**Background**

Plastics processors unload large injection moulding machines by hand or with linear devices that block the machine's top. Our company makes industrial robots and sells them through system integrators, who build them into fenced cells. They ask for a heavy six-axis robot arm on its own stand, delivered with a gripper for long mouldings.

**Goals**

- Carry 120 kg, gripper included, with its centre up to 250 mm ahead of the tool flange and 200 mm off its axis.
- Reach 2.9 m from the upright axis to the wrist centre, and 2.5 m at the mould's centre, 1.7 m above the floor.
- Turn ±180° on the base.
- Reach 100°/s on the first three axes, 120°/s on the next two and 190°/s on the last.
- Repeat a position within 0.5 mm.
- Hold a 10 kg moulding from one side. It is about 2 m long, and one end stands 0.5 m proud. It must not fall when power or air fails.

**Constraints**

- 400 robots a year. A mid-priced capital machine: downtime costs the user more than the purchase does.
- Robot, stand and gripper together weigh at most 2,700 kg.
- The stand's feet fit within 750 x 1,000 mm on a concrete floor.
- Tool flange to ISO 9409-1-125-6-M10.
- Supply: 400 V drives and 24 V from a separate cabinet; air at 6 bar.
- Three-shift work in dust and oil mist.
- Every axis holds itself without drive power, and can be released singly by hand.
- Axes 1 to 3 have mechanical stops for an overrun at full speed and load.
- Positions survive eight weeks with the cabinet off.
- The moving cables in the base can be changed with the robot bolted down. An exchanged robot keeps its taught points.

---

**1. What the load asks of the joints**

The payload weighs 120 x 9.81 = 1,177 N. The wrist centre lies 200 mm behind the flange, so the load's centre is √(450² + 200²) = 492 mm from it. That makes 580 N m on axes 4 and 5; the hand's own weight adds about 25. Axis 6 sees 1,177 x 0.2 = 235 N m. With the forearm level, the payload alone puts 1,177 x 2.175 = 2,560 N m on the elbow.

**2. Arm lengths and stand**

The shoulder is 200 mm ahead of the upright axis. The lower arm is 1,050 mm long. The forearm runs 1,725 mm, on a line 225 mm above the elbow. With the lower arm 70° forward, reach is 200 + 987 + 1,740 = 2,927 mm. A 920 mm pedestal lifts the shoulder to 1,720 mm, almost level with the mould's centre, where the wrist still reaches about 2,880 mm.

**3. Moving the elbow without carrying its drive**

A motor and reducer at the elbow would weigh 28 + 66 = 94 kg, and add 94 x 9.81 x 0.987 = 910 N m to axis 2. Instead, two like drives face each other on the shoulder axis. One turns the lower arm. The other turns a 400 mm crank, whose parallel rod pulls the elbow's tail. The forearm therefore keeps its slope when only axis 2 moves.

At the drive's peak the rod carries 12,200 / 0.4 = 30.5 kN with the arms square to each other, and 30.5 / cos 65° = 72 kN at the end of their range. Its eyes, with about 1,400 mm² beside the bearing, then see a mean 51 MPa.

**4. Balancing**

Axis 2 would have to hold an estimated 7,200 N m, more than its rated 5,100. A weight that took 5,300 N m of this, 0.7 m behind the shoulder, would need about 800 kg and break the mass limit. Two spring cylinders do it instead. Each holds two nested springs and pulls with about 3.9 kN when the arm is upright and 8.9 kN at 70°. The lever there is 0.30 m, so they give 2 x 8.9 x 0.30 = 5.3 kN m.

Axis 3 gets a grey-iron counterweight on the crank. About 265 kg at 0.73 m gives 1.9 kN m.

**5. Drives against loads**

| Axis | Reduction | Needed, N m | Rated / peak, N m | Motor speed / limit, rpm |
|---|---|---|---|---|
| 1 | 168 | acceleration only | 3,100 / 7,800 | 2,797 / 3,000 |
| 2 | 171 | 2,200 (estimate, with the arm near 50°) | 5,100 / 12,200 | 2,850 / 3,000 |
| 3 | 171 | 3,500 (estimate) | 5,100 / 12,200 | 2,850 / 3,000 |
| 4 | 51.8 | 605 | 680 / 1,400 | 1,036 / 1,500 |
| 5 | 87.8 | 605 | 660 / 1,300 | 1,757 / 2,000 |
| 6 | 81 | 235 | 320 / 650 | 2,565 / 3,000 |

Axes 1, 2, 3 and 6 use bought cycloidal reducers. Axis 1 has a hollow one for the cables, and a crossed roller bearing of 460 x 660 mm takes the tipping moment. The shoulder and hand reducers have their own main bearings. Axes 4 and 5 use spur gears, which leave the tube's middle free and fit the flat wrist. On axis 5 a bought bevel stage of 4 to 1 comes first. Taper roller bearings carry their outputs.

Eccentric bushes set the last mesh of axes 4 and 5 to 0.02 to 0.05 mm of play. On axis 5's gear, of 105 mm radius, 0.05 mm becomes 0.21 mm at 450 mm. The first mesh, drawn with 0.16 mm on a wheel of 80 mm radius, adds 0.16 / 80 / 4.67 x 450 = 0.19 mm, and the bevel stage more.

**6. A stiff forearm**

The forearm is an iron octagon, 190 mm across flats with a 166 mm bore. Its second moment of area is about 34 x 10⁶ mm⁴, so the payload bends it by about 0.5 mm. It is made as a tube and a 550 mm extender with like joints, so that a shorter arm needs no new casting. Dowels clock each joint.

**7. Stops for an overrun**

A fixed block would end axis 1 short of a full turn. Here a cam on the frame tips a lever over before the lever is stopped. The lever's block is clamped in a curved T-slot and slips. An overrun of about 4.7 kJ against at least 13 kN m takes 0.36 rad, or 21°; there, pins close the track. The block must then be set back.

Polyurethane buffers end axis 2, the angle between the arms, and axis 3 upward. Before release, axis 3 also needs a stop of its own downward, for an overrun at full speed and load. Its range ends at 105°, but the arms fold only 65° from square; with the lower arm less than 40° forward, it therefore meets the buffers between them first. These are a pair of 40 x 20 mm: to take about 1.6 kJ in half their height, each would bear a mean 80 kN, or 64 MPa, far too much for polyurethane. Axis 2's are alike, and 7,200 / (9.81 x 0.987) = 744 kg at the elbow, moving at 1.83 m/s, bring them about 1.2 kJ. Both places need far larger buffers, which must still keep the counterweight off the spring tubes. Upward, axis 3's overrun takes the full 0.8 kJ of both buffers, so these need a reserve, and the counterweight must cover them fully.

**8. Cables that bend**

In the base the harness lies in a 1,760 mm loop on a pan, and winds and unwinds as axis 1 turns. A 450 mm hatch with a 500 mm rim drops through the pedestal's 530 mm window and is reached through the rear panel. The harness then passes shoulder and elbow close to their axes. The long tube takes the twist of axis 4. The wrist has its own harness, plugged in at the elbow, and motor 6's leads roll in a U-loop beside axis 5.

**9. Holding the moulding and the position**

Eight 60 mm suction cups of 95 N give 760 N. At a friction of 0.3 they hold 228 N sideways, against 98 N of moulding. An oily face can bring the friction down to about 0.1, and then they hold only 76 N. Before release, the gripper must therefore also block the moulding's slide mechanically, whichever way it is turned; the nest's 22 mm fence does so only past the foot. The rail cups and front cups follow the step. The supply valve is open at rest, the ejector has a non-return valve, and its vent is closed at rest. Gripper and moulding, about 32 kg less than 0.5 m off axis 6, ask at most 157 N m of it.

Each motor has a spring brake. A release button works only while an enabling button is also held. A lithium cell keeps the turns counted.

**10. Making 400 a year**

- Sand casting, then machining: base, frame, arms, crank, rod, elbow and wrist in ductile iron; counterweight in grey iron; board box and wrist covers in aluminium. Hollow parts need cores, draft and machining stock.
- Turning, hobbing, hardening and grinding: gears and gear shafts in 42CrMo4.
- Turning and grinding: rod pins, stub shafts and trunnion in 42CrMo4.
- Cutting and welding: pedestal in S235, gripper in aluminium.
- Laser cutting, some with one bend: connector cover, brackets and pan.
- Bought: motors, reducers, bearings, seals, buffers, ejector and cups.

**11. Assembly and service**

1. Weld the pedestal and anchor it with eight M20 studs.
2. Seat seals and main bearing in the base; lower the frame with its reducer.
3. Join lower arm, crank and rod; lift them between the cheeks; push in both shoulder drives from outside.
4. Build the elbow with its gears and hang it on two stub shafts. Pin the rod, then bolt on the counterweight.
5. Fit the spring units, held at length by jack screws.
6. Draw in the harness, add extender and bench-built wrist, fill with oil.
7. Set the robot on two dowels, fasten eight M24 screws, fit the gripper and calibrate at the marks.

**12. Check against the brief**

| Target | Verdict |
|---|---|
| 120 kg at the given offset | Met at rest on rated torque for axes 4 to 6, with only 9% to spare on axis 5, where the hand's 25 N m is still to be worked out exactly; axes 2 and 3 rest on estimates, and like the mean torque over a cycle and the tipping load on the hand reducer's bearings are to be worked out and tested |
| Reach 2.9 m; 2.5 m at mould height | Met: 2.93 m; 2.88 m |
| ±180° | Met: the tipped lever meets the cam only beyond 180° |
| Speeds | Met by motor speed |
| 0.5 mm repeatability | Not shown: the play of all axes is to be added up, then tested |
| 10 kg moulding, power or air failure | Met at rest by calculation on a clean face, missed on an oily one; leakage and acceleration to be tested |
| 2,700 kg | Met: 2,245 kg planned, about 2,400 kg when the pieces are added up; to be weighed |
| Feet 750 x 1,000 mm | Met: 650 x 890 mm |
| Tool flange | Met: six M10 on a 125 mm circle, 80 mm centring recess, 10 mm dowel |
| Supply | Met: 400 V motors; 24 V brakes, boards and valves; 6 bar ejector |
| Three shifts, dust and oil mist | Lives of gears, bearings and moving cables to be worked out; sealing to be tested |
| Holding and hand release | Release met, with 24 V from the cabinet; the brakes' holding torque is to be set against the load, about 3,500 / 171 = 20 N m at motor 3, and tested |
| Stops on axes 1 to 3 | Missed on axes 2 and 3: axis 2's buffers and those between the arms, the only ones that axis 3 has downward, are far too small for the overrun; upward, the counterweight covers only about half of each buffer, too little as well. The mended stops of both axes and the slip of axis 1's block, which at its lowest friction needs the whole track, are to be tested |
| Eight weeks without cabinet | Half a year estimated, to be tested |
| Cable change, robot exchange | Cable change met through the hatch, but the cables run on unbroken into the arm, so the whole harness is drawn in anew; dowels locate an exchanged robot, but its taught points also depend on calibration, to be tested |
| Price | Not costed; machine hours and foundry capacity for 400 a year are also to be worked out |

The weak spots are the stops of axes 2 and 3, the grip on an oily moulding, axis 1's stop block, which needs resetting, and the balancing springs. Their shear stress reaches about 705 MPa, so their life needs a test. The model doesn't yet have the changes to the stops and the grip: it still has the undersized buffers and the counterweight that only half covers the upward ones, and it lacks axis 3's own downward stop and, except past the foot, the gripper's block against sliding.

design.py (build123d, millimetres) builds the pieces and their assembly, and ends with product, the parts list, where each made piece names the folder of its shop programs. Its other words: bodies: what moves as one, the first standing still; joins: how the copies of a body hold; joints: a tree, each at 0 in the pose drawn; stops: copies that meet at the end of a range; loops: pins that close a linkage; couples: gears, screws, belts and cables; followers: pushed along until they touch; springs: their two ends; order: each copy with the way it comes from, and how far; show: about six seconds of the product at work; stands: false if it is held, hung or bolted down; mounted: what a wall, door or bench holds; pushed: stays until it is moved on; yearly: how many are made in a year; spec: the ratings, loads, sizes and flows of such a product; drives: what moves each axis; tools: tool points with their payload; harnesses: wires and cables with their ends, holds and runs, cut to length; tolerances: datums, sizes and fits that matter, by piece. Part 1 of 7:

FILE: design.py
"""Six-axis industrial robot with parallel rod and counterweight, on its pedestal, with a suction gripper."""
import math
from bisect import bisect
from functools import cache
from itertools import accumulate
from typing import NamedTuple

from build123d import *


X, Y, Z = Vector(1, 0, 0), Vector(0, 1, 0), Vector(0, 0, 1)
CUT, OVER = Mode.SUBTRACT, Rot(180, 0, 0)
SIDES = (1, -1)  # far side, near side


def at(x, y, z, way=Z):
    """A place whose own z points along way."""
    across = Y if abs(way.X) > 1e-6 and abs(way.Y) < 1e-6 else X if abs(way.X) < 1e-6 else Z
    return Plane((x, y, z), across, way).location


def polar(radius, angle):
    return radius * math.cos(math.radians(angle)), radius * math.sin(math.radians(angle))


def circle(place, diameter, count, first=0):
    """Places on a bolt circle."""
    return [place * Pos(*polar(diameter / 2, first + 360 * k / count)) for k in range(count)]


def spots(place, points):
    return [place * Pos(*p) for p in points]


def oblong(x0, x1, y0, y1, radius=0):
    return [(x0, y0, radius), (x1, y0, radius), (x1, y1, radius), (x0, y1, radius)]


def mirrored(half):
    """An outline from its upper half."""
    return half + [(p[0], -p[1], *p[2:]) for p in half[::-1] if p[1]]


def octagon(flats, radius):
    return [(*polar(flats / 2 / math.cos(math.pi / 8), 22.5 + 45 * k), radius) for k in range(8)]


def inset(points, by):
    """An outline, smaller by so much all round."""
    corners, smaller = [Vector(p[0], p[1]) for p in points], []
    sense = math.copysign(1, sum(a.cross(b).Z for a, b in zip(corners, corners[1:] + corners[:1])))
    for k, p in enumerate(points):
        a, b = (corners[k - 1] - corners[k]).normalized(), (corners[(k + 1) % len(points)] - corners[k]).normalized()
        turn = sense * b.cross(a).Z
        moved = corners[k] + (a + b) * (by / turn)
        smaller.append((moved.X, moved.Y, *(max(r - by * math.copysign(1, turn), 3) for r in p[2:])))
    return smaller


class Screws(NamedTuple):
    """A set of screws. Each place lies on the mouth of the tapped hole, z toward the head, which bears grip above it."""
    places: list
    d: float
    length: float
    grip: float

    @property
    def depth(self):
        return self.length - self.grip + max(2, math.ceil(1.5 * PITCH[self.d]))

    def within(self, place):
        """The same set in the coordinates of a piece that stands at place."""
        return self._replace(places=[place.inverse() * p for p in self.places])

    def on(self, *places):
        return self._replace(places=[q * p for q in places for p in self.places])


class Dowels(NamedTuple):
    """Pins that locate one piece on another. Each place lies on the joint face, at half the pin's length."""
    places: list
    d: float
    length: float

    @property
    def depth(self):
        return self.length / 2 + 2

    @property
    def above(self):
        """The mouths of the holes in the piece that is put on."""
        return [p * OVER for p in self.places]


class Ring(NamedTuple):
    """A bearing, seal, nut, bush or circlip."""
    bore: float
    outer: float
    width: float
    tight: float = 0.02

    @property
    def seat(self):
        """The bore that it is pressed into."""
        return self.outer - self.tight

    @property
    def shaft(self):
        """The shaft that it is pressed onto."""
        return self.bore + self.tight


class Gear(NamedTuple):
    module: float
    teeth: int
    width: float
    shift: float = 0
    backlash: float = 0.02

    @property
    def tip(self):
        return self.module * (self.teeth + 2 + 2 * self.shift)


class Coil(NamedTuple):
    """A balancing spring; its seats stand step proud of piston and cap."""
    wire: float
    outer: float
    coils: int
    free: float
    step: float


class Key(NamedTuple):
    """A parallel key to DIN 6885, sunk so far into a shaft of diameter shaft."""
    shaft: float
    width: float
    height: float
    length: float
    sunk: float

    @property
    def floor(self):
        return self.shaft / 2 - self.sunk

    @property
    def roof(self):
        return self.floor + self.height + 0.3


class Motor(NamedTuple):
    """A servo motor with a square flange; the shaft's seat runs from collar to reach."""
    square: float
    length: float
    flange: float
    pilot: float
    pitch_circle: float
    screw: float
    shaft: float
    collar: float
    reach: float
    keyed: bool = True
    room: float = 0.86  # the stator's and the magnets' diameters, as fractions of the square
    magnets: float = 0.5
    stack: tuple = (-0.56, -0.24)  # stack, winding heads and brake, as fractions of the length
    head: float = 0.07
    brake: tuple = (-0.8, -0.67)

    @property
    def key(self):
        return {28: Key(28, 8, 7, 36, 4), 19: Key(19, 6, 6, 20, 3.5), 14: Key(14, 5, 5, 20, 3)}[self.shaft]

    def screws(self, length, under=0):
        """Its four flange screws; under is what else they clamp."""
        return Screws(circle(at(0, 0, under, -Z), self.pitch_circle, 4, 45), self.screw, length, self.flange + under)


class Reducer(NamedTuple):
    """A cycloidal reducer; z runs from the carrier's face toward the motor, the flange from z0 to z1."""
    carrier: float
    case: float
    flange: float
    z0: float
    z1: float
    length: float
    bore: float


def nut_face(nut):
    return round(0.6 * nut.bore + 0.4 * nut.outer)


def centres(a, b):
    return a.module * (a.teeth + b.teeth) / 2


def meshed(a, a_at, a_turn, b, b_at):
    """The turn that brings the gaps of gear b to the teeth of gear a."""
    line = math.degrees(math.atan2(b_at[1] - a_at[1], b_at[0] - a_at[0]))
    return line + 180 + (180 - (a_turn - line) * a.teeth) / b.teeth


PEDESTAL_HEIGHT = 920
SHOULDER_AHEAD, SHOULDER_HEIGHT = 200, 800
LOWER_ARM, CRANK, TUBE_RISE, UPPER_ARM, HAND = 1050, 400, 225, 1725, 200
Q1, Q2, Q3, Q4, Q5, Q6 = -1, 41, 10, -62, 85, 8
RANGES = {1: (-180, 180), 2: (-70, 70), 3: (-28, 105), 4: (-300, 300), 5: (-120, 120), 6: (-300, 300)}
FOLD = 70  # the controller keeps axes 2 and 3 within 65 of each other; the pivots are given 70, so that either axis can run its range alone

# Shop sizes
DRAFT, STOCK, END_STOCK, LEAD_IN, SHEET = 1.5, 4, 5.5, 0.8, 3  # end stock: at the parting, on faces that cross it
PITCH = {2.5: 0.45, 3: 0.5, 4: 0.7, 5: 0.8, 6: 1, 8: 1.25, 10: 1.5, 12: 1.75, 14: 1.5, 16: 2, 20: 2.5, 22: 1.5, 24: 3, 30: 1.5, 36: 2, 40: 1.5, 60: 2, 120: 2}
CLEARANCE = {2.5: 2.7, 3: 3.4, 4: 4.5, 5: 5.5, 6: 6.6, 8: 9, 10: 11, 12: 13.5, 16: 17.5, 20: 22, 24: 26}
COUNTERBORE = {5: 10, 6: 11, 8: 15, 10: 18, 12: 20, 16: 26, 20: 33, 24: 40}
CAP_HEAD = {2.5: (4.5, 2), 3: (5.5, 2.5), 4: (7, 3), 5: (8.5, 4), 6: (10, 5), 8: (13, 6), 10: (16, 8), 12: (18, 10), 16: (24, 14), 20: (30, 17), 24: (36, 19)}  # ISO 4762: head, key
NYLON_INSERT_NUTS = {3: (5.5, 2.4, 4), 4: (7, 3.2, 5), 6: (10, 5.2, 7)}  # ISO 10511: across flats, thread, height
DOWEL_PLAY = 0.02
PRESS, SHRINK = 0.04, 0.07  # on the diameter of a shaft in a hub that goes on cold, or warm
GASKET, GASKET_FITTED = 1, 0.8
JOINT_FACE, GASKET_FACE = at(0, 0, 0, -Z), at(0, 0, GASKET_FITTED, -Z)  # of a cover, whose z = 0 is the housing's face; one that carries a bearing lies metal on metal, with flange sealant
MARK, MARK_DEPTH, GAUGE, GAUGE_DEPTH = 4, 2, 10, 12  # an axis is at zero when its two drilled marks are in line, or a gauge pin passes

# Bought drives
MAIN_MOTOR = Motor(210, 165, 16, 200, 235, 12, 28, 5, 44, room=0.9, magnets=0.64, stack=(-0.64, -0.15), head=0.04, brake=(-0.8, -0.69))  # tooth-wound; an air gap of 134 x 81 gives 36 N m at 16 kPa
MOTOR_4 = Motor(142, 290, 14, 130, 165, 10, 28, 10, 40, keyed=False)
MOTOR_5 = Motor(112, 200, 10, 110, 130, 8, 19, 5, 30)
MOTOR_6 = Motor(88, 150, 8, 80, 100, 6, 14, 5, 30)
PILOT, PILOT_SEAT, CORD, CORD_FITTED = 4, 4.2, 3, 2.4
SWING_REDUCER = Reducer(330, 380, 440, 77, 107, 125, 130)  # without main bearings: its case floats along the carrier, and the slewing bearing alone guides axis 1
SHOULDER_REDUCER = Reducer(280, 320, 374, 90, 115, 123, 46)
HAND_REDUCER = Reducer(100, 124, 160, 30, 52, 58, 26)
CARRIER_RINGS = {SWING_REDUCER: (190, 300), SHOULDER_REDUCER: (190, 255), HAND_REDUCER: ()}  # bores of the O-rings in their faces
SWING_RATIO, SHOULDER_RATIO, BEVEL_RATIO, HAND_RATIO = 35.6, 171, 4, 81
PLUGS = {"M23 6": (24, 24, 12), "M17 6": (18, 18, 9), "M12 8": (14, 14, 7), "leads": (16, 16, 8)}  # their sockets or glands: width, height, corner
SOCKETS = {MAIN_MOTOR: {"M23 6": at(117, 0, -118, X), "M12 8": at(117, 0, -78, X)}, MOTOR_4: {"M17 6": at(83, 0, -48, X), "M12 8": at(83, 0, -84, X)},
           MOTOR_5: {"M17 6": at(0, 38, -212, -Z), "M12 8": at(0, -38, -212, -Z)}, MOTOR_6: {"leads": at(50, 0, -102, X)}}  # power and brake, resolver
PLAY, PILOT_PLAY, MOTOR_PLAY = 0.04, 0.15, 0.05  # between the parts of a unit that run on each other, on the pilots of reducers and flanges, and on a motor's

# Pedestal
LEG, LEG_WALL, LEG_CORNER, LEG_X, LEG_Y = 100, 6, 12, 250, 330
LEGS = [(i * LEG_X, j * LEG_Y) for i in SIDES for j in SIDES]
FOOT, FOOT_THICK = oblong(-75, 75, -115, 115, 15), 20
ANCHORS = Screws([at(0, s * 88, 0) for s in SIDES], 20, 45, FOOT_THICK)  # studs bonded 170 deep in the floor, drawn from the floor up
TOP, TOP_STOCK, TOP_THICK, TOP_WINDOW = mirrored([(326, 215, 200), (302, 382, 14), (-302, 382, 14), (-326, 215, 200)]), 35, 34.6, 530
LEG_LENGTH = PEDESTAL_HEIGHT - TOP_THICK - FOOT_THICK
PANEL_HEIGHT, PANEL_THICK, PANEL_OUT = 720, 6, 20
SERVICE_WINDOW = oblong(-190, 190, -560, -110, 60)  # at the back, the way to the base's hatch

# Base, z from its underside
BASE_RADIUS, BASE_HEIGHT, DECK, DECK_UNDER, DECK_HOLE = 390, 185, 130, 100, 106
# A collar on the deck holds the lip seal that runs on the reducer's case
SWING_SEAL, SEAL_COLLAR, SEAL_TOP, SUMP, SUMP_FLOOR = Ring(SWING_REDUCER.case, 420, 20), 450, 160, 400, DECK + 3
DRAIN_PLUG, DRAIN_DEPTH, DRAIN_RIB = Screws([at(-BASE_RADIUS, 0, 112, -X)], 22, 10, 0), 206, oblong(-22, 22, 90, 160, 8)
SUMP_HOLE, SUMP_HOLE_AT = 10, at(-190, 0, SUMP_FLOOR)
BASE_SECTION = [(0, -STOCK), (BASE_RADIUS + 2, -STOCK), (BASE_RADIUS - 3, BASE_HEIGHT + STOCK, 16), (286, BASE_HEIGHT + STOCK), (285, BASE_HEIGHT - 8, 3), (246, BASE_HEIGHT - 8, 6), (244, DECK + STOCK, 8),
                (SEAL_COLLAR / 2 + 1, DECK + STOCK, 8), (SEAL_COLLAR / 2, SEAL_TOP + STOCK), (SUMP / 2 - STOCK, SEAL_TOP + STOCK), (SUMP / 2 - STOCK - 1, SUMP_FLOOR + STOCK, 4), (0, SUMP_FLOOR + STOCK)]
BASE_ROOM = [(0, -30), (364, -30), (358, 150, 14), (276, 150, 10), (270, DECK_UNDER, 14), (DECK_HOLE / 2, DECK_UNDER, 8), (DECK_HOLE / 2, 170), (0, 170)]
BASE_PAD, BASE_PAD_AT = 62, 364
BASE_PADS = [at(*polar(BASE_PAD_AT, 45 + 90 * k + a), 0) for k in range(4) for a in (-7.5, 0, 7.5)]
BASE_SCREWS = Screws([p for k, p in enumerate(BASE_PADS) if k % 3 != 1], 24, 130, 98)
BASE_DOWELS = Dowels(BASE_PADS[1::6], 20, 50)  # a robot that is exchanged keeps its taught points
DOWEL_SLOT_AT, DOWEL_SLOT_LENGTH = BASE_DOWELS.places[1] * Rot(0, 0, 45), 24  # the second dowel enters a slot that points at the first
STOP_ANGLE = 90
STOP_HOLES = Screws([at(*polar(364, a), BASE_HEIGHT) for a in range(0, 360, 15) if a % 90 in (0, 15, 75) and abs(a - STOP_ANGLE) > 15], 12, 16, 0)  # for stops that narrow the swing
LIFT_HOLES = Screws([at(*polar(BASE_RADIUS, a), 140, Vector(*polar(1, a))) for a in (-45, -62, 135, 152)], 20, 16, 0)
TAIL = [(270, -STOCK), (606, -STOCK), (556, 160, 12), (270, 160)]
TAIL_Y, TAIL_WALL, TAIL_TOP, PLATE_X = 248, 26, 150, 545
LEDGE, LEDGE_Y = oblong(290, 535, -25, 25, 8), 229
CABLE_GATE = oblong(-110, 110, -30, 121, 20)
BOX_COVER_SCREWS = Screws([at(x, s * (LEDGE_Y - 9), TAIL_TOP) for x in (380, 510) for s in SIDES], 6, 16, SHEET)
INLETS = {"power": at(PLATE_X, -20, 72, X), "signal": at(PLATE_X, 85, 72, X), "air": at(PLATE_X, 165, 72, X)}
POWER_CUTOUT, SIGNAL_CUTOUT, AIR_CUTOUT, SOCKET_FLANGE = oblong(-56, 56, -17.5, 17.5, 3), 20, 14.5, 4  # for a bulkhead housing of size 24 B, and an M23 flange socket
M23_FLANGE, M23_FLANGE_THICK, M23_BARREL, M23_HOLES = oblong(-13, 13, -13, 13, 3), 3, 23, 19.8
ROUND_SOCKET_SCREWS = Screws([Pos(i * M23_HOLES / 2, j * M23_HOLES / 2) for i in SIDES for j in SIDES], 2.5, 6, M23_FLANGE_THICK)
POWER_SOCKET_SCREWS = Screws([Pos(i * 65, j * 16, -SHEET) for i in SIDES for j in SIDES], 4, 12, SHEET + SOCKET_FLANGE)
INLET_SCREWS, SIGNAL_SCREWS = POWER_SOCKET_SCREWS.on(INLETS["power"]), ROUND_SOCKET_SCREWS.on(INLETS["signal"])
VALVE_AT, VALVE_THICK = at(435, 95, TAIL_TOP, -Z), 18  # switches the gripper's air
VALVE_SCREWS = Screws([at(s * 17.5, 9, VALVE_THICK, -Z) for s in SIDES], 3, 25, VALVE_THICK + SHEET)
EARTH_WASHER = Ring(6.4, 11, 0.7)
BASE_EARTH = Screws([at(368, -70, CABLE_GATE[2][1], -Z)], 6, 12, EARTH_WASHER.width)
COVER_EARTH = Screws([at(PLATE_X, -160, 110, -X)], 6, 12, SHEET + EARTH_WASHER.width)
PAN_SEAT, PAN, PAN_BOSS = 12, 716, 44  # the pan closes base and connector box from below, and carries the harness's loop
PAN_TAIL, PAN_NOTCH = mirrored([(540, 226, 4), (364, 226, 8), (364, 200, 3), (345, 200, 3), (385, 105, 3), (300, 105)]), oblong(325, 420, -84, 84, 30)
PAN_REBATES = [oblong(350, 570, s * 185, s * 230, 10) for s in SIDES]
PAN_BOSSES = [at(*polar(344, s * a), PAN_SEAT, -Z) for a in (24, 62, 118, 160) for s in SIDES]
PAN_SCREWS = Screws(PAN_BOSSES + [at(510, s * 216, PAN_SEAT, -Z) for s in SIDES], 6, 12, SHEET)
# A hatch lies flush in the pan. It drops through the pedestal's window, so that the loop is inspected and changed with the robot bolted down
PAN_UNDER, HATCH, HATCH_GAP, HATCH_RIM = PAN_SEAT - SHEET, 450, 0.5, Ring(410, 500, SHEET)
HATCH_SCREWS = Screws(circle(at(0, 0, PAN_UNDER, -Z), 478, 8), 5, 6, SHEET)
MAIN_BEARING, MAIN_RACE, RACE_ACCESS = Ring(460, 660, 54, -0.06), 560, 28  # a sliding fit in the base and on the frame; its screws go in through the base
MAIN_SEAT, FRAME_SPIGOT, FRAME_SPIGOT_BORE = BASE_HEIGHT - 4, 3.5, 443
FRAME_UNDER = DECK + SWING_REDUCER.z1
CLAMP_SEAT = MAIN_SEAT + MAIN_BEARING.width
CLAMP_TOP = CLAMP_SEAT + 22
CLAMP_SECTION = [(343.5, BASE_HEIGHT + 1), (345, CLAMP_SEAT - STOCK), (344, CLAMP_TOP - 14, 10), (326, CLAMP_TOP, 6), (294, CLAMP_TOP, 2), (293, CLAMP_SEAT - STOCK), (325, CLAMP_SEAT - STOCK), (327, BASE_HEIGHT + 1)]
CLAMP_SCREWS = Screws(circle(at(0, 0, MAIN_SEAT), 620, 16), 12, 80, 62)
RACE_SCREWS = Screws(circle(at(0, 0, FRAME_UNDER, -Z), 500, 16, 11.25), 12, 55, 36)
SWING_CASE_SCREWS = Screws(circle(at(0, 0, FRAME_UNDER, -Z), 412, 12, 15), 12, 50, 30)
SWING_CARRIER_SCREWS = Screws(circle(at(0, 0, DECK, -Z), 260, 12), 16, 50, 26)
CABLE_TUBE_SEAL = Ring(100, 120, 12)
CABLE_TUBE, CABLE_TUBE_BORE = [(CABLE_TUBE_SEAL.bore + 2 * PRESS, 62, 308)], [(76, 62, 308)]
SEAL_CONE, SEAL_CONE_LENGTH, SEAL_TRACK = 94, 9, (112, 140)  # the lead-in of DIN 3760, and the hardened track of the lip
HARNESS_ARM_AT, HARNESS_ARM_HOLE, HARNESS_ARM_TIE = at(0, 0, CABLE_TUBE[0][1], -Z), 72, 130  # it turns the inner end of the loop with the frame
HARNESS_FINGER = [(12, 9, 2), (-10, 9, 1.5), (-10, 14, 2), (-18, 14, 2), (-18, -14, 2), (-10, -14, 2), (-10, -9, 1.5), (54, -9, 30)]
HARNESS_ARM = [(54, 54, 50), (-54, 54, 50), (-54, -54, 50), (12, -54, 8), *((x, y - HARNESS_ARM_TIE, r) for x, y, r in HARNESS_FINGER)]
HARNESS_ARM_SCREWS = Screws(circle(Location(), 85, 3, 60), 4, 12, SHEET)

# Stop of axis 1: the frame's cam tips the lever over before it is stopped, so that the swing is a full turn. Block and shoe clamp the lips of a curved T-slot
# with 70 kN a screw, and slip at 13 to 28 kN m (friction 0.10 to 0.18): an overrun at full speed and reach, 4.7 kJ, is braked within 20 degrees, and the block is then set back.
# A pin closes each end of the track at 21 degrees. The block's tongue takes the lever's outward push and twist, and its foot holds 8 kN m of tipping against 6.5 at most
STOP_AT = Rot(0, 0, STOP_ANGLE) * Pos(400, 0, BASE_HEIGHT)
STOP_PAD_RADIUS, STOP_PAD_ARC = 474, 78
STOP_PAD_CORE, STOP_PAD_CORE_ARC = oblong(335, 460, 16, 128, 12), 62
STOP_TRACK, STOP_TRACK_ARC, TRACK_NECK, TRACK_LIP, TRACK_WIDTH, TRACK_HEIGHT = 408, STOP_PAD_ARC + 10, 18, 14, 34, 22
STOP_SHOE_ARC, STOP_SHOE_WIDTH, STOP_SHOE_THICK = 26, 33, 20
TRACK_PINS = Dowels([at(*polar(STOP_TRACK, STOP_ANGLE + s * 35.5), BASE_HEIGHT - TRACK_LIP - TRACK_HEIGHT) for s in SIDES], 20, 70)
STOP_BLOCK, STOP_FLOOR, STOP_TOP, STOP_BACK, STOP_FOOT = oblong(-50, 62, -88, 88), 76, 96, 35, 30
STOP_TONGUE, STOP_TONGUE_DEPTH, STOP_TONGUE_GAP = TRACK_NECK - 0.4, 12, 26
STOP_FLANK = [(65, 33.45), (-16.3, 33.45), (-80, 52.35)]  # the tipped lever lies flat on it
STOP_SCREWS = Screws([at(*polar(STOP_TRACK, STOP_ANGLE + s * 8), BASE_HEIGHT - TRACK_LIP) for s in SIDES], 16, 110, 78 + TRACK_LIP)
STOP_LEVER, STOP_LEVER_THICK, STOP_PIN, STOP_SHOULDER = mirrored([(26, 22, 18), (-30, 22), (-106, 7, 6)]), 20, 25, 40
STOP_SEAT = STOP_SHOULDER - STOP_LEVER_THICK - 0.6  # the pin's shoulder stands in the block, so that its thread takes no shear
STOP_THREAD, STOP_SWING = Screws([at(0, 0, STOP_FLOOR - STOP_SEAT)], 20, 27, 0), 27.7
STOP_CAM, STOP_CAM_AT, STOP_CAM_LENGTH = oblong(-17, 17, -18, 18, 4), at(*polar(325, STOP_ANGLE + 180), 278, -Y), 50

# Frame: a bowl that rises from a round neck into two cheeks. Its rows are height, back, front, half the width, and the corners' radii behind and in front; the outlines lie about the shoulder axis
SHOULDER = Pos(SHOULDER_AHEAD, 0, SHOULDER_HEIGHT)
FRAME_ROWS = [(305, -260, 268, 268, 250, 250), (345, -228, 256, 248, 212, 230), (395, -200, 280, 241, 162, 212), (460, -186, 330, 242, 112, 186),
              (535, -184, 386, 244, 88, 166), (620, -186, 430, 244, 80, 158), (700, -188, 442, 244, 80, 156)]
FRAME_TOP, FRAME_LEAN = 948, 2.2  # front and back lean in from the parting
FRAME_ROOF = [(-300, 200), (520, 200), (520, 720), (378, FRAME_TOP + 3.5), (-300, FRAME_TOP + 3.5)]
FRAME_WALL, FRAME_CROWN, SHOULDER_DRUM, DRUM_EDGE = 24, 48, 496, 16
CHEEK_IN, CHEEK_OUT, CHEEK_WALL = 150, 250, 26
TURNTABLE, TURNTABLE_TOP, FLOOR = 580, 316, 315
FLOOR_CAST = FLOOR + STOCK
FRAME_GAP = [(-560, FLOOR_CAST - SHOULDER_HEIGHT), (-85, FLOOR_CAST - SHOULDER_HEIGHT, 30), (20, -250, 30), (20, 420), (-560, 420)]
FRAME_MOUTH = [(-CHEEK_IN, 420), (-CHEEK_IN, -282, 120), (CHEEK_IN, -282, 120), (CHEEK_IN, 420)]  # from the front
CHEEK_WINDOW, CHEEK_RELIEF = oblong(-125, 45, -348, -254, 46), [(114, 300), (114, 232, 10), (240, 84, 10), (320, 84), (320, 300)]
CHEEK_RIB, CHEEK_RIB_OUT = [(-300, -300, 12), (-310, -346, 12), (-200, -378, 12), (-190, -348, 12)], 252
LIFT_EYE, LIFT_EYE_AT = 28, (205, 230)
LIFT_EAR, LIFT_EAR_IN, LIFT_EAR_OUT = [(90, 170, 20), (178, 274, 36), (245, 274, 36), (245, -20, 20), (150, -20, 20)], 204, 246
SHOULDER_RECESS, REDUCER_FACE = 436, 90
REDUCER_SEAT = REDUCER_FACE + SHOULDER_REDUCER.z0
ANCHOR_RISE, ANCHOR_FACE = 300, 222
ANCHOR_LUG = [(-105, 225, 14), (-42, ANCHOR_RISE + 44, 40), (42, ANCHOR_RISE + 44, 40), (105, 225, 14)]
ANCHOR_AT = [at(0, s * ANCHOR_FACE, ANCHOR_RISE, Y * s) for s in SIDES]
BUFFER, BUFFER_HEIGHT, LUG_GAP = 40, 20, 98
# Lugs for the buffers that end axis 2 backward and forward
BUFFER_LUG_AT = Pos(-252, 0, 3) * Rot(0, 18, 0)
BUFFER_LUG = [(-28, 0, 4), (-28, -25, 10), (50, -75), (50, 0)]
FRONT_LUG_AT = Rot(0, RANGES[2][1] + 1, 0) * Pos(191, 0, 154) * Rot(0, -90, 0)  # inside the mouth
FRONT_LUG = [(60, 0), (-26, 0, 5), (-70, -75), (60, -75)]
FRAME_BUFFERS = Screws([SHOULDER * lug * Pos(0, s * 122) for lug in (BUFFER_LUG_AT, FRONT_LUG_AT) for s in SIDES], 10, 20, 0)
# Axis 3 ends upward where the counterweight meets a buffer on the back of each cheek, 560 from the axis. The drive's peak puts 11 kN on each;
# an overrun at full speed and load, 1.6 kJ, presses them in by 33 with 50 kN each, which the lugs take in compression.
WEIGHT_MEETS, WEIGHT_OVERRUN = RANGES[3][0] - 0.5, RANGES[3][0] - 4
WEIGHT_BUFFER, WEIGHT_BUFFER_HEIGHT, WEIGHT_BUFFER_Y = 100, 63, 198
WEIGHT_LUG_AT, WEIGHT_LUG_HALF = Rot(0, WEIGHT_MEETS, 0) * Pos(-604, 0, -45.6) * Rot(0, -27, 0) * Pos(0, 0, -WEIGHT_BUFFER_HEIGHT), CHEEK_OUT - 2
WEIGHT_LUG, WEIGHT_LUG_POCKET = [(-58, 5.2, 8), (-62, -34, 30), (6, -160, 40), (120, -140, 30), (58, 5.2, 8)], [(-32, -44, 10), (16, -132, 16), (80, -120, 12), (44, -44, 10)]
WEIGHT_BUFFERS = Screws([SHOULDER * WEIGHT_LUG_AT * Pos(0, 0, WEIGHT_LUG[0][1]) * Rot(-s * DRAFT, 0, 0) * Pos(0, s * WEIGHT_BUFFER_Y) for s in SIDES], 12, 30, 0)
GAUGES, GAUGE_BOSS = [at(150, 0, 214, Y), at(-354, 0, 34, -Y)], 48  # through the cheeks into lower arm and crank
FRAME_GAUGES = [SHOULDER * p * Pos(0, 0, CHEEK_OUT) for p in GAUGES]
FRAME_MARK, CLAMP_RING_MARK = (Rot(0, 0, 146.25) * p for p in (at(TURNTABLE / 2, 0, CLAMP_TOP + 8, X), at(TURNTABLE / 2 + 12, 0, CLAMP_TOP)))
CENTRE_GEAR, PINION_1, PINION_1_Z = Gear(2, 132, 20, backlash=0.06), Gear(2, 28, 22, backlash=0.12), 23  # 0.18 of play, of which the two pilots take 0.07 at most
MOTOR_1_X, MOTOR_1_TURN = -centres(CENTRE_GEAR, PINION_1), 20
MOTOR_1_AT = at(MOTOR_1_X, 0, FLOOR, -Z) * Rot(0, 0, -MOTOR_1_TURN)
MOTOR_1_SCREWS = MAIN_MOTOR.screws(35).on(MOTOR_1_AT)
MOTOR_1_FACE, PINION_HOLE, MOTOR_1_THREADS = 284, 76, MOTOR_1_SCREWS._replace(length=38)
GEAR_ROOM_TOP, FRAME_HOLE = 296, 84
PINION_WELL = FLOOR - PINION_1_Z - PINION_1.width - 10  # the cored floor under the pinion
GEAR_ROOM = [(0, 180), (186, 180), (186, 267), (189, 270), (252, 270), (258, 276), (258, GEAR_ROOM_TOP - 6), (252, GEAR_ROOM_TOP), (FRAME_HOLE / 2, GEAR_ROOM_TOP), (FRAME_HOLE / 2, 340), (0, 340)]
PINION_1_SCREW = Screws([at(0, 0, MAIN_MOTOR.reach)], 8, 20, 4)
PINION_WASHER = Ring(8.4, 36, 3)
FRAME_PLUG = Screws([at(MOTOR_1_X + s * 43, -s * 117, FLOOR) for s in SIDES], 14, 12, 0)  # filler and vent
REDUCER_AT = [at(0, s * REDUCER_FACE, 0, Y * s) for s in SIDES]
CASE_SCREWS = Screws(circle(at(0, 0, SHOULDER_REDUCER.z0), 348, 8), 12, 45, 25)
PLATE_SCREWS = Screws(circle(at(0, 0, SHOULDER_REDUCER.z0), 348, 8, 22.5), 12, 70, 47)
CARRIER_SCREWS = Screws(circle(at(0, 0, 0), 226, 12, 15), 16, 130, 105)
MOTOR_PLATE, MOTOR_PLATE_BOSS, PLATE_HOLE = 400, 290, 60
PLATE_RIM, PLATE_FACE = SHOULDER_REDUCER.z1 + 25, SHOULDER_REDUCER.z1 + 40
PLATE_PLUGS = Screws(circle(at(0, 0, PLATE_RIM), 300, 2, 102), 14, 12, 0)  # filler at the top of the oil space, drain at its bottom
SHOULDER_MOTOR_AT = [Plane((0, s * (REDUCER_FACE + PLATE_FACE), 0), -Z, Y * -s).location for s in SIDES]
SHOULDER_MOTOR_SCREWS = MAIN_MOTOR.screws(30).on(at(0, 0, PLATE_FACE, -Z))

# Board box, z out from the near cheek: a rounded column that swells toward its foot, under a domed cover
BOX_AT = at(-157, -268, 565, -Y)
BOX = [(-92, 194, 52), (72, 194, 48), (72, 14, 80), (92, -44, 60), (92, -146, 46), (54, -190, 36), (-66, -190, 36), (-106, -140, 50), (-106, -44, 60), (-92, 14, 80)]
BOX_HEIGHT, BOX_WALL, BOX_FLOOR = 66, 7, 10
LID_AT, LID_RIM, LID_PANEL = Pos(0, 0, BOX_HEIGHT + GASKET_FITTED), 12, 5
LID_PLANE = Plane(LID_AT.position + 2 * Z, -Y, Z)  # its rows run down the box: place, left, right, base, crown, fullness, parting
LID_ROWS = [(-184, -82, 62, -34, 34, 3, 0), (-120, -83, 63, -36, 36, 3, 0), (-45, -83, 63, -36, 36, 3, 0), (5, -84, 64, -42, 42, 2.8, 0), (55, -95, 81, -66, 66, 2.6, 0), (104, -97, 83, -70, 70, 2.6, 0), (180, -94, 80, -64, 64, 2.6, 0)]
LID_ROOM_ROWS = [(-42, -74, 54, -28, 28, 2.8, -5), (5, -77, 57, -35, 35, 2.7, -5), (55, -88, 74, -59, 59, 2.5, -5), (104, -90, 76, -63, 63, 2.5, -5), (162, -84, 70, -56, 56, 2.5, -5)]
LID_ENDS = {"start": (56, "dome"), "end": (72, "dome")}
BUTTON_WELL = oblong(-45, 45, 64, 156, 12)
BOX_PAD, BOX_PAD_POCKET = [(-168, 384, 30), (-78, 384, 44), (-78, 530, 40), (-92, 575, 40), (-92, 744, 34), (-168, 744, 30)], [(-147, 398, 22), (-97, 398, 22), (-97, 520, 20), (-112, 570, 20), (-112, 720, 16), (-147, 720, 16)]
BOX_ENTRY, BOX_ENTRY_AT = 40, (35, -140)
BOX_SCREWS = Screws([at(x, y, 0) for x in (12, 48) for y in (-90, 120)], 6, 20, BOX_FLOOR)
LID_SCREWS = Screws([at(x, y, BOX_HEIGHT) for x in (-42, 24) for y in (-177, 181)], 5, 16, 7)
LID_BOSS, ENTRY_BUSH = 16, Ring(36, BOX_ENTRY + 2 * PRESS, 8)
BOARD, BOARD_THICK, BOARD_HOLE = oblong(-54, 54, -65, 65, 3), 1.6, 3.2
BOARD_HOLES = [(i * 49, y) for i in SIDES for y in (-42, 60)]
POSTS = (10, 22)
MEASURING_HEADERS, RELEASE_HEADERS = {"J1": (38, 4), "J2": (-32, 11), "J3": (8, 11)}, {"J1": (32, 2), "J2": (-22, 6)}  # Micro-Fit 3.0: x, and pins in a row
HEADER_PITCH, HEADER_PEG, PEG_Y, PEG_INSET = 3, 3, -60.4, 2.15
CELL_AT, CELL_HOLDER_HOLE, CELL_HOLDER_HOLES = Pos(0, 50), 2.64, [(s * 23.24, -s * 6) for s in SIDES]
MEASURING_AT = Pos(0, 95, BOX_FLOOR + POSTS[0])
RELEASE_AT = MEASURING_AT * Pos(0, 0, BOARD_THICK + POSTS[1])
POST_THREADS = Screws(spots(MEASURING_AT * Pos(0, 0, -POSTS[0]), BOARD_HOLES), 3, 6, 0)
BOARD_SCREWS = Screws(spots(RELEASE_AT, BOARD_HOLES), 3, 6, BOARD_THICK)
BUTTONS = [(x, y) for y in (44, 16) for x in (-30, 0, 30)] + [(30, -14)]  # they release the brakes of axes 1 to 6, while the last is held
BUTTON, BUTTON_BODY, BUTTON_GUARD = 16, 20, 2

# Lower arm: rows are height above the shoulder, back, front, the two sides, fullness, parting
UPRIGHT = Plane((0, 0, 0), Z, Y)
ARM_ROWS = [(182, -70, 172, -138, 138, 5, 0), (300, -60, 172, -138, 138, 5, 0), (550, -58, 148, -132, 132, 4.5, 0), (800, -58, 114, -136, 136, 4.5, 0), (950, -76, 94, -143, 143, 5, 0), (1136, -86, 86, -143, 143, 6, 0)]
ARM_WALL = 13
ARM_ROOM_ROWS = [*ARM_ROWS[:3], (765, -58, 119, -135, 135, 4.5, 0)]
HUB, HUB_SPLIT, HUB_FACE = 350, -45, REDUCER_FACE + 3
HUB_WEB = [(-165, 20, 15), (-48, 260, 15), (160, 260, 15), (168, 20, 15)]
THROAT_FLOOR, THROAT_HOLE = 770, 64
ARM_THROAT = [(-160, THROAT_FLOOR), (55, THROAT_FLOOR, 15), (85, 900, 12), (200, 900), (200, 1200), (-160, 1200)]
EAR_IN, EAR_OUT, EAR_BOSS = 95, 146, 150
EAR_AT = [at(0, s * EAR_OUT, LOWER_ARM, Y * s) for s in SIDES]
CABLE_FAN = [(-26, 230), (-26, 160, 20), (-95, 60, 15), (-230, 110), (-230, -230), (230, -230), (230, -130), (122, -45, 20), (118, 125, 30), (70, 160, 20), (70, 230)]
CABLE_FAN_Y, HUB_CORE = (9, 48), 136
FAN_MIDDLE = sum(CABLE_FAN_Y) / 2
# The hub is cut back for the rod and for the crank's beam, so that both pass until the buffers are pressed in
ROD_RELIEF, BEAM_GAP = oblong(-230, -90, -230, 190), 6
BEAM_RELIEF = [(-230, 240), (-72, 240), (-72, 110, 20), (-112, 45, 60), (-112, -112, 110), (45, -112, 60), (230, -56), (230, -230), (-230, -230)]
CRANK_BEARING, ELBOW_BEARING, ELBOW_SEAL = Ring(100, 150, 24), Ring(60, 110, 23.75, 0.05), Ring(60, 80, 8)
ELBOW_ABUTMENT = Ring(0, 96, 4)  # room for the cage behind the cup
BUFFER_BAR, BUFFER_FACE, BUFFER_PAD = oblong(-67, -30, 565, 695, 8), -61, oblong(-110, 110, 560, 700)
STRIKER, STRIKER_HALF = oblong(122, 174, 132, 236, 8), 140  # meets the frame's front buffers
ARM_BUFFERS = Screws([at(BUFFER_FACE, s * y, z, -X) for y, z in ((75, 595), (50, 660)) for s in SIDES], 10, 20, 0)  # the counterweight meets the lower pair as the arms fold, the elbow's tail the upper as they stretch
ARM_HOLES = Screws([at(50, s * 140, z, Y * s) for z in (330, 690) for s in SIDES], 10, 28, 0)  # for added equipment

# Crank, counterweight and rod: x from the shoulder axis
CRANK_PARTING, CRANK_INNER, CRANK_BORE, JOURNAL = -70, HUB_SPLIT - 3, 56, 2 * CRANK_BEARING.width - 1
CRANK_BEAM = [(-40, -165, 15), (-140, -25, 15), (-380, 48, 15), (-420, -62, 30)]
BEAM_INNER = -15  # the rod pulls beside the beam, which therefore reaches in past the hub's face
CRANK_HEAD = [(-542, 63, 14), (-542, -30, 25), (-450, -70, 50), (-305, -88, 25), (-305, 28, 20), (-365, 63, 20)]
CRANK_HALF, WEIGHT_SEAT, FORK_GAP = 113, 55, 33
CRANK_SEAT, WEIGHT_FACE = oblong(-560, -290, -130, 130), oblong(-546, -330, -160, 160)
ROD_SWEEP = [(-CRANK, -46), (-CRANK + 640, 210), (-CRANK + 640, 320), (-CRANK - 640, 320), (-CRANK - 640, 210)]
WEIGHT = [(-550, -24, 22), (-660, -80, 60), (-722, -132, 30), (-868, -170, 24), (-904, 20, 300), (-890, 160, 80), (-846, 250, 22), (-550, 124, 22)]
WEIGHT_ARM = [(-345, WEIGHT_SEAT - 7, 10), (-770, WEIGHT_SEAT - 7, 12), (-882, 186, 20), (-842, 290, 18), (-345, 76, 12)]
WEIGHT_HALF, WEIGHT_ARM_HALF, WEIGHT_GROOVE, WEIGHT_EDGE = 262, 145, 42, 8
# Two hollows in its underside clear the stop of axis 1 all round, and motor 1, with the buffers pressed right in. They are given in the frame's coordinates
OVERRUN_AT = (SHOULDER * Rot(0, WEIGHT_OVERRUN, 0)).inverse()
STOP_SWEEP = [(250, 120), (484, 120), (484, 226, 10), (456, 232, 10), (456, 292, 12), (428, 309, 12), (250, 309)]
MOTOR_SWEEP, MOTOR_SWEEP_HALF = oblong(-292, -150, 330, 496, 16), 120
# Three cross slots, open only along the underside, keep its walls within what the foundry pours. Their cores stand on edge in the mould, where the iron's lift doesn't bend them. Their outlines are in z and y
WEIGHT_SLOT, SLOT_HALF = 25, 222
SLOT_FINGER, SLOT_HORN, SLOT_HORN_Y = (66, 121), oblong(-620, -532, 82, 126, 14), (82, 104)  # each slot reaches up into the two arms, and the foremost on into their roots
WEIGHT_SLOTS = {-815: (94, 240, [(200, SLOT_FINGER[1], 20), (96, SLOT_HALF, 20), (-200, SLOT_HALF)]), -716: (52, 198, [(142, SLOT_FINGER[1], 20), (50, 210, 20), (-200, 210)]),
                -617: (10, 156, [(84, SLOT_FINGER[1], 20), (26, 176, 16), (-14, 176, 12), (-22, MOTOR_SWEEP_HALF, 12), (-120, MOTOR_SWEEP_HALF)])}  # roof, fingers' tip, flank
# Each flank has a flat facet, which leaves room for a spring tube, and narrows toward the crank
FACET_AT, FACET_SLOPE, FACET_LEAN = (-850, WEIGHT_ARM_HALF, 230), 29, 42
FLANK_TAPER = [(-752, WEIGHT_HALF + 4), (-540, 180), (-540, WEIGHT_HALF + 4)]
WEIGHT_SCREWS = Screws([at(x, s * 88, WEIGHT_SEAT) for x in (-458, -508) for s in SIDES], 20, 60, 28)
ROD_EYE, ROD_EYE_WIDTH, ROD_DEPTH, ROD_WIDTH = 112, 44, 62, 54
EYE_BEARING, EYE_CLIP = Ring(40, 80, 28), Ring(71, 83.5, 2.5)
# A rod pin slides in from the near side, its spacer from the far side, and a screw clamps the inner ring between them
PIN_HOLE, PIN_PLAY, PIN_HEAD, PIN_RECESS, PIN_END = 47, 0.02, Ring(0, 56, 4), 62, 58
PIN_WASHER, WASHER_FACE = Ring(13, 56, 6), 62
EYE_SPACER = Ring(EYE_BEARING.bore + PIN_PLAY, PIN_HOLE - PIN_PLAY, WASHER_FACE + 0.2 - EYE_BEARING.width / 2)
PIN_SCREW = Screws([at(0, 0, -PIN_END, -Z)], 12, 35, EYE_BEARING.width / 2 + EYE_SPACER.width + PIN_WASHER.width - PIN_END)
CRANK_PIN_LOCK = Screws([at(-CRANK, -84, WEIGHT_SEAT)], 10, 30, 0)

# Elbow housing: x along the tube from the elbow axis
TUBE = Pos(0, 0, TUBE_RISE)
BARREL, BARREL_FRONT, CASE_FRONT, CASE_FLOOR, CASE_REAR = 256, 110, -222, -268, -345
CASE = [(168, -72, 50), (168, 72, 50), (72, 168, 40), (0, 171), (-80, 168, 30), (-185, 92, 40), (-268, 86, 24), (-298, 48, 24), (-298, -66, 40), (-200, -172, 100), (0, -178), (72, -174, 50)]  # y, and z from the tube
CASE_ROOM = [(149, -62, 60), (149, 62, 60), (62, 149, 60), (-70, 149, 50), (-180, 70, 40), (-258, 64, 20), (-277, 38, 20), (-277, -58, 30), (-190, -155, 85), (62, -155, 60)]
BARREL_ROOM = [(0, -300), (84, -300), (84, -215, 4), (111, -195, 8), (111, 20, 8), (97, 38, 4), (97, 170), (0, 170)]
ELBOW_LUG = [(-150, 170, 12), (-95, -20, 60), (-45, -66, 60), (66, -66, 64), (92, 170, 12)]
ELBOW_TAIL = [(-60, 150, 12), (-325, 150, 12), (-325, 42, 4), (-CRANK - 52, 42, 40), (-CRANK - 52, -54, 48), (-CRANK + 40, -54, 40), (-CRANK + 70, -36, 40), (-60, -36, 12)]
LUG_HALF, TAIL_HALF, CHANNEL_ROOF = 88, 66, 52
CHANNEL = [(-520, -120), (170, -120), (170, 94), (-95, 94, 20), (-125, CHANNEL_ROOF, 12), (-520, CHANNEL_ROOF)]  # for rod and harness
CHANNEL_WINDOW = oblong(-305, -185, 6, 46, 18)
TAIL_PIN_LOCK = Screws([at(-CRANK, -49, -54, -Z)], 10, 30, 0)
LUG_AT = [at(0, s * LUG_HALF, 0, Y * s) for s in SIDES]
ELBOW_SHAFT = [(36, -54, -18), (32, -18, -14), (49.95, -14, 0), (60, 0, 55), (57, 55, 58), (60, 58, 78), (52, 78, 147), (47, 147, 150), (40, 150, 175.5), (37.5, 175.5, 177.5), (40, 177.5, 193)]
ELBOW_PILOT, ELBOW_THREAD = 15, Screws([at(0, 0, -15)], 36, 37, 0)
ELBOW_FLATS = (46, 95, 125)
ELBOW_SHIELD, ELBOW_NUT, EYE_NUT = Ring(60.2, 106, 1), Ring(60, 80, 17), Ring(40, 58, 13)

# Both lay shafts run in taper roller bearings, whose cups sit in eccentric bushes. The two bushes of a shaft are turned alike until its pinion
# has 0.02 to 0.05 of play in the output gear, and a pin in one of their holes keeps them so. The first meshes have 0.15 and 0.16 of play,
# of which the eccentrics take 0.07 at most, and the pilot of motor 4 another 0.02. A bush's z runs from its back
LAY_BEARING, LAY_SHIM, LAY_SHOULDER, ECCENTRIC = Ring(25, 47, 15), Ring(41, 46.8, 1), 31, 0.1
LAY_SEAT, LAY_RECESS, BUSH_BOTTOM, BUSH_NECK, BUSH_LENGTH = 55, 74, 4, 13, 16
LAY_BUSH = [(LAY_SEAT - 0.01, 0, BUSH_NECK), (LAY_RECESS - 1, BUSH_NECK, BUSH_LENGTH)]
LAY_BUSH_BORE = [(LAY_SHIM.bore, 0, BUSH_LENGTH)]
INDEX_HOLES, INDEX_HOLE = circle(Pos(0, 0, BUSH_NECK - 0.5), 65, 24), 4.1
INDEX_PIN = Dowels(INDEX_HOLES[:1], 4, 8)
COVER_4_PIN = INDEX_PIN._replace(places=[INDEX_HOLES[12]])  # in the elbow cover it stands on the side away from the buffer's groove


def bush_places(lay, first_cone, second_cone):
    """Where the bushes of a lay shaft stand, in the housing and in the cover, from the backs of its cones."""
    middle, depth = Pos(*lay) * Rot(0, 0, math.degrees(math.atan2(lay[1], lay[0]))) * Pos(0, -ECCENTRIC), LAY_BEARING.width + BUSH_BOTTOM
    return [middle * Pos(0, 0, first_cone - depth), middle * Pos(0, 0, second_cone + depth + LAY_SHIM.width) * Rot(0, 180, 0)]


# Axis 4: z runs back from the gear case's floor
GEAR_CASE = at(CASE_FLOOR, 0, TUBE_RISE, -X)
CASE_DEPTH = CASE_FLOOR - CASE_REAR
TUBE_GEAR, LAY_PINION_4, WHEEL_4, PINION_4 = Gear(2.5, 111, 35, -0.3), Gear(2.5, 15, 37, 0.3), Gear(1.5, 112, 20, -0.3, 0.1), Gear(1.5, 16, 23, 0.3, 0.05)
MOTOR_4_Y = -210
LAY_4 = polar(centres(TUBE_GEAR, LAY_PINION_4), 180 - math.degrees(math.acos((centres(TUBE_GEAR, LAY_PINION_4) ** 2 + MOTOR_4_Y ** 2 - centres(WHEEL_4, PINION_4) ** 2) / (-2 * MOTOR_4_Y * centres(TUBE_GEAR, LAY_PINION_4)))))
MOTOR_4_AT = Plane((CASE_FRONT, MOTOR_4_Y, TUBE_RISE), -Z, -X).location
MOTOR_4_SCREWS = MOTOR_4.screws(30).on(MOTOR_4_AT)
MOTOR_4_HOLE, MOTOR_4_BORE = 84, 16
FRONT_BEARING, REAR_BEARING, BUSHES_4 = Ring(150, 210, 38, 0.06), Ring(130, 180, 32, 0.06), bush_places(LAY_4, 0, CASE_DEPTH)
FRONT_SEAL, REAR_SEAL, TUBE_NUT = Ring(190, 220, 15), Ring(110, 130, 12), Ring(120, 155, 26)
FRONT_SEAT, TUBE_START, TUBE_COLLAR = 55, 135, 240

LAY_SHAFT_4 = [(LAY_BEARING.shaft, -14, 0), (28 + PRESS, 0, 26), (32, 26, 36), (LAY_PINION_4.tip, 36, 73), (LAY_SHOULDER, 73, 77), (LAY_BEARING.shaft, 77, 91)]
LAY_KEY_4, TUBE_KEY = Key(28, 8, 7, 22, 4), Key(125, 20, 12, 56, 7.5)
WHEEL_4_BLANK, WHEEL_4_BORE = [(38, 0, 3), (WHEEL_4.tip, 3, 23), (46, 23, 26)], [(28, 0, 26)]
WHEEL_4_ROOM, GEAR_RELIEF = 178, 1  # milled round the wheel and so far into the floor, wherever the core has left them
PINION_4_BLANK = [(MOTOR_4_BORE + 0.025, -34, -6), (20, -6, 2), (PINION_4.tip, 2, 25)]  # the shank is chilled to go into the motor's shaft, which spares its bearings
TUBE_GEAR_BLANK, TUBE_GEAR_BORE = [(142, 0, 37), (TUBE_GEAR.tip, 37, 72)], [(125, 0, 72)]
# The nut clamps gear, rear cone and shim against the shaft's shoulder with 55 kN, so that the shim alone sets the preload; the gear slides on, over a fitted key
CONE_SETBACK, TUBE_SHIM = 0.07, Ring(130.2, 142, 3)  # a cone's front face lies so much of the bearing's width behind the cup's back
TUBE_SHOULDER = CASE_FLOOR + (1 - CONE_SETBACK) * REAR_BEARING.width + TUBE_SHIM.width
TUBE_SHAFT = [(104, -387, -387), (REAR_SEAL.bore, -380, -368), (120, -368, -339), (117, -339, -335), (124.99, -335, -266), (REAR_BEARING.shaft, -266, TUBE_SHOULDER), (140, TUBE_SHOULDER, 53),
              (FRONT_BEARING.shaft, 53, 93), (166, 93, 95), (FRONT_SEAL.bore, 95, 113), (TUBE_COLLAR, 113, TUBE_START), (180 - PILOT_PLAY, TUBE_START, 139)]
TUBE_SHAFT_BORE, TUBE_KEY_X, LAY_KEY_4_Z = 90, -303, 13
TUBE_SCREWS = Screws(circle(at(0, 0, TUBE_START), 218, 8), 12, 45, 26)
ROLL_MARK = Rot(0, 0, 112.5)
COVER_4_AT = GEAR_CASE * Pos(0, 0, CASE_DEPTH)
COVER_4, COVER_4_THICK, COVER_4_BOSS, NUT_ROOM = [(p[0], -p[1], *p[2:]) for p in CASE if len(p) > 2], 14, 44, Ring(0, 162, 24)
COVER_4_SCREWS = Screws([at(y, -z, 0) for y, z in [(158, -45), (158, 45), (112, 112), (45, 159), (-55, 159), (-130, 119), (-235, 78), (-287, 10), (-249, -105), (-170, -162), (-55, -165), (50, -165), (115, -112)]], 8, 25, 11)
COVER_4_PLUGS, PLUG_FACE = Screws(spots(Pos(0, 0, COVER_4_THICK - 1), [(-108, -106), (-85, 130)]), 14, 12, 0), 22
COVER_4_DOWELS = Dowels(spots(Location(), [(158.5, 0), (-287.5, 30)]), 8, 24)
# Stop of axis 4: the drag ring carries a polyurethane block that reaches into a groove in the gear and one in the cover. A lug in each groove ends its way, and
# the block is squeezed between the two at 303 degrees either way: with 21 MPa at the drive's peak, and by 9 mm in an overrun of 44 J
DRAG_RING, DRAG_TAB, DRAG_TAB_ARC = Ring(nut_face(TUBE_NUT) + 0.5, 176, 3), 128, 54
ROLL_GROOVE, ROLL_GROOVE_CORNER, ROLL_LUG_ARC, ROLL_GROOVE_BOSS = Ring(156, 248, 21), 5, 15, Ring(0, 272, 33)
ROLL_BUFFER_AT, ROLL_BUFFER_WIDTH, ROLL_BUFFER_HEIGHT, ROLL_BUFFER_ARC = 95, 30, 45, 42
ROLL_BUFFER = mirrored([(x, x * math.tan(math.radians(ROLL_BUFFER_ARC / 2))) for x in (ROLL_BUFFER_AT + s * ROLL_BUFFER_WIDTH / 2 for s in SIDES)])
# The wrist's harness plugs into two sockets on a plate behind the cover
SOCKET_PLATE_AT, SOCKET_PAD, SOCKET_PLATE = Rot(0, 0, 45) * Pos(0, 0, 41), oblong(85, 142, -36, 36, 8), mirrored([(232, 52, 8), (172, 52, 20), (140, 32, 20), (106, 32, 6)])
SOCKET_PLATE_SCREWS, WRIST_SOCKETS = Screws([at(122, s * 20, 0) for s in SIDES], 6, 12, SHEET), [Pos(205, s * 26, SHEET) for s in SIDES]

# Tube and extender
COLLAR, WRIST_START = 790, 1340
OCTAGON, TUBE_BORE, FLANGE, FLANGE_THICK, SPIGOT, SPIGOT_HEIGHT = 190, 166, 202, 26, 180, 4
FLANGE_SCREWS = Screws(circle(at(0, 0, 0, -Z), 224, 4, 45), 16, 50, FLANGE_THICK)
FLANGE_DOWELS = Dowels([at(*polar(104, 28), z) for z in (TUBE_START, COLLAR, WRIST_START)], 10, 24)  # they clock the three joints, so that the mark of axis 4 holds for the wrist
FLANGE_THROUGH, FLANGE_SWING, FLANGE_NECK, NECK_WIDTH = FLANGE_THICK + STOCK, 270, 198, 6
OUTLET_ANGLE, OUTLET_DEPTH = 45, 18
TUBE_BOSS, TUBE_BOSS_X = [(0, -5), (27, -5), (25, 4, 2), (0, 5)], 305
OUTLET_AT = Rot(OUTLET_ANGLE, 0, 0) * Pos(405, 0, OCTAGON / 2)  # a plate over a window carries the tool's air and signal outlets, and is plugged before it is screwed on
OUTLET_PLATE, OUTLET_WINDOW = oblong(-82, 82, -31, 31, 30), oblong(-56, 56, -22, 22, 10)
OUTLET_SCREWS = Screws([at(s * 69, 0, 0) for s in SIDES], 6, 12, SHEET)
AIR_OUTLET, TOOL_SOCKET_AT = Screws([Pos(20, 0, SHEET)], 14, 20, 0), Pos(-20, 0, SHEET)

# Wrist: x from the wrist centre
NECK = WRIST_START - UPPER_ARM
FORK_IN, GEAR_FACE, CABLE_FACE, POCKET_FLOOR = 83, -151, 128, 114
EAR = mirrored([(130, 128, 124), (-150, 138, 200), (-286, 96, 50)])
EAR_POCKET = inset(EAR, 19)
FORK_THROAT = [(220, 200), (-213, 200), (-112, 25, 30), (-112, -25, 30), (-213, -200), (220, -200)]
NECK_ROWS = [(NECK + 12, -95, 95, -95, 95, 2.1, 0), (-335, -96, 96, -98, 98, 2.4, 0), (-265, -100, 100, -132, 118, 4, 0), (-200, -104, 104, -136, 120, 5, 0)]
NECK_PLANE = Plane((0, 0, 0), X, Y)
NECK_RIBS = [oblong(NECK + 13, -255, s * 62, s * 93) for s in SIDES]  # they carry the flange's threads into the ears
NECK_BORE, BULKHEAD = 160, -282
FORK_ROOM = mirrored([(-162, 22, 10), (-170, 86, 10), (-215, 84, 30), (-262, 64, 15)])
CABLE_NOTCH = oblong(40, 80, -20, 20, 12)
GEAR_COVER_AT, CABLE_COVER_AT = at(0, GEAR_FACE, 0, -Y), at(0, CABLE_FACE, 0, Y)
GEAR_COVER_HEIGHT, CABLE_COVER_HEIGHT, COVER_ROOM, GEAR_COVER_RIM, CABLE_COVER_RIM = 42, 26, 20, 25, 22
COVER_HOLES = [(x, s * z) for x, z in [(110, 47), (10, 120), (-135, 123), (-262, 86)] for s in SIDES]
WRIST_COVER_SCREWS = Screws(spots(Location(), COVER_HOLES), 5, 20, 10)
GEAR_COVER_PLUG = Screws([at(50, 0, GEAR_COVER_HEIGHT - 3)], 14, 12, 0)
GEAR_COVER_PLUG_WALL = GEAR_COVER_PLUG.places[0].position.Z - COVER_ROOM
GEAR_COVER_DOWELS = Dowels(spots(Location(), [(119, 0), (-275, 0)]), 6, 20)
WRIST_BUFFER, WRIST_BUFFER_HEIGHT = 25, 3  # on the throat's flanks, they end axis 5
WRIST_BUFFERS = Screws([Rot(0, s * RANGES[5][1], 0) * at(116, 0, -s * 84.45, Z * s) for s in SIDES], 6, 10, 0)
FORK_MARK, TILT_MARK = at(0, FORK_IN, 76, -Y), at(0, 68, 64)

# Axis 5: z runs out from the gear pocket's floor
GEAR_POCKET = at(0, -POCKET_FLOOR, 0, -Y)
TILT_GEAR, LAY_PINION_5, WHEEL_5, PINION_5 = Gear(3, 70, 27, -0.3), Gear(3, 15, 29.5, 0.3), Gear(2, 80, 15, backlash=0.11), Gear(2, 17, 17, backlash=0.05)
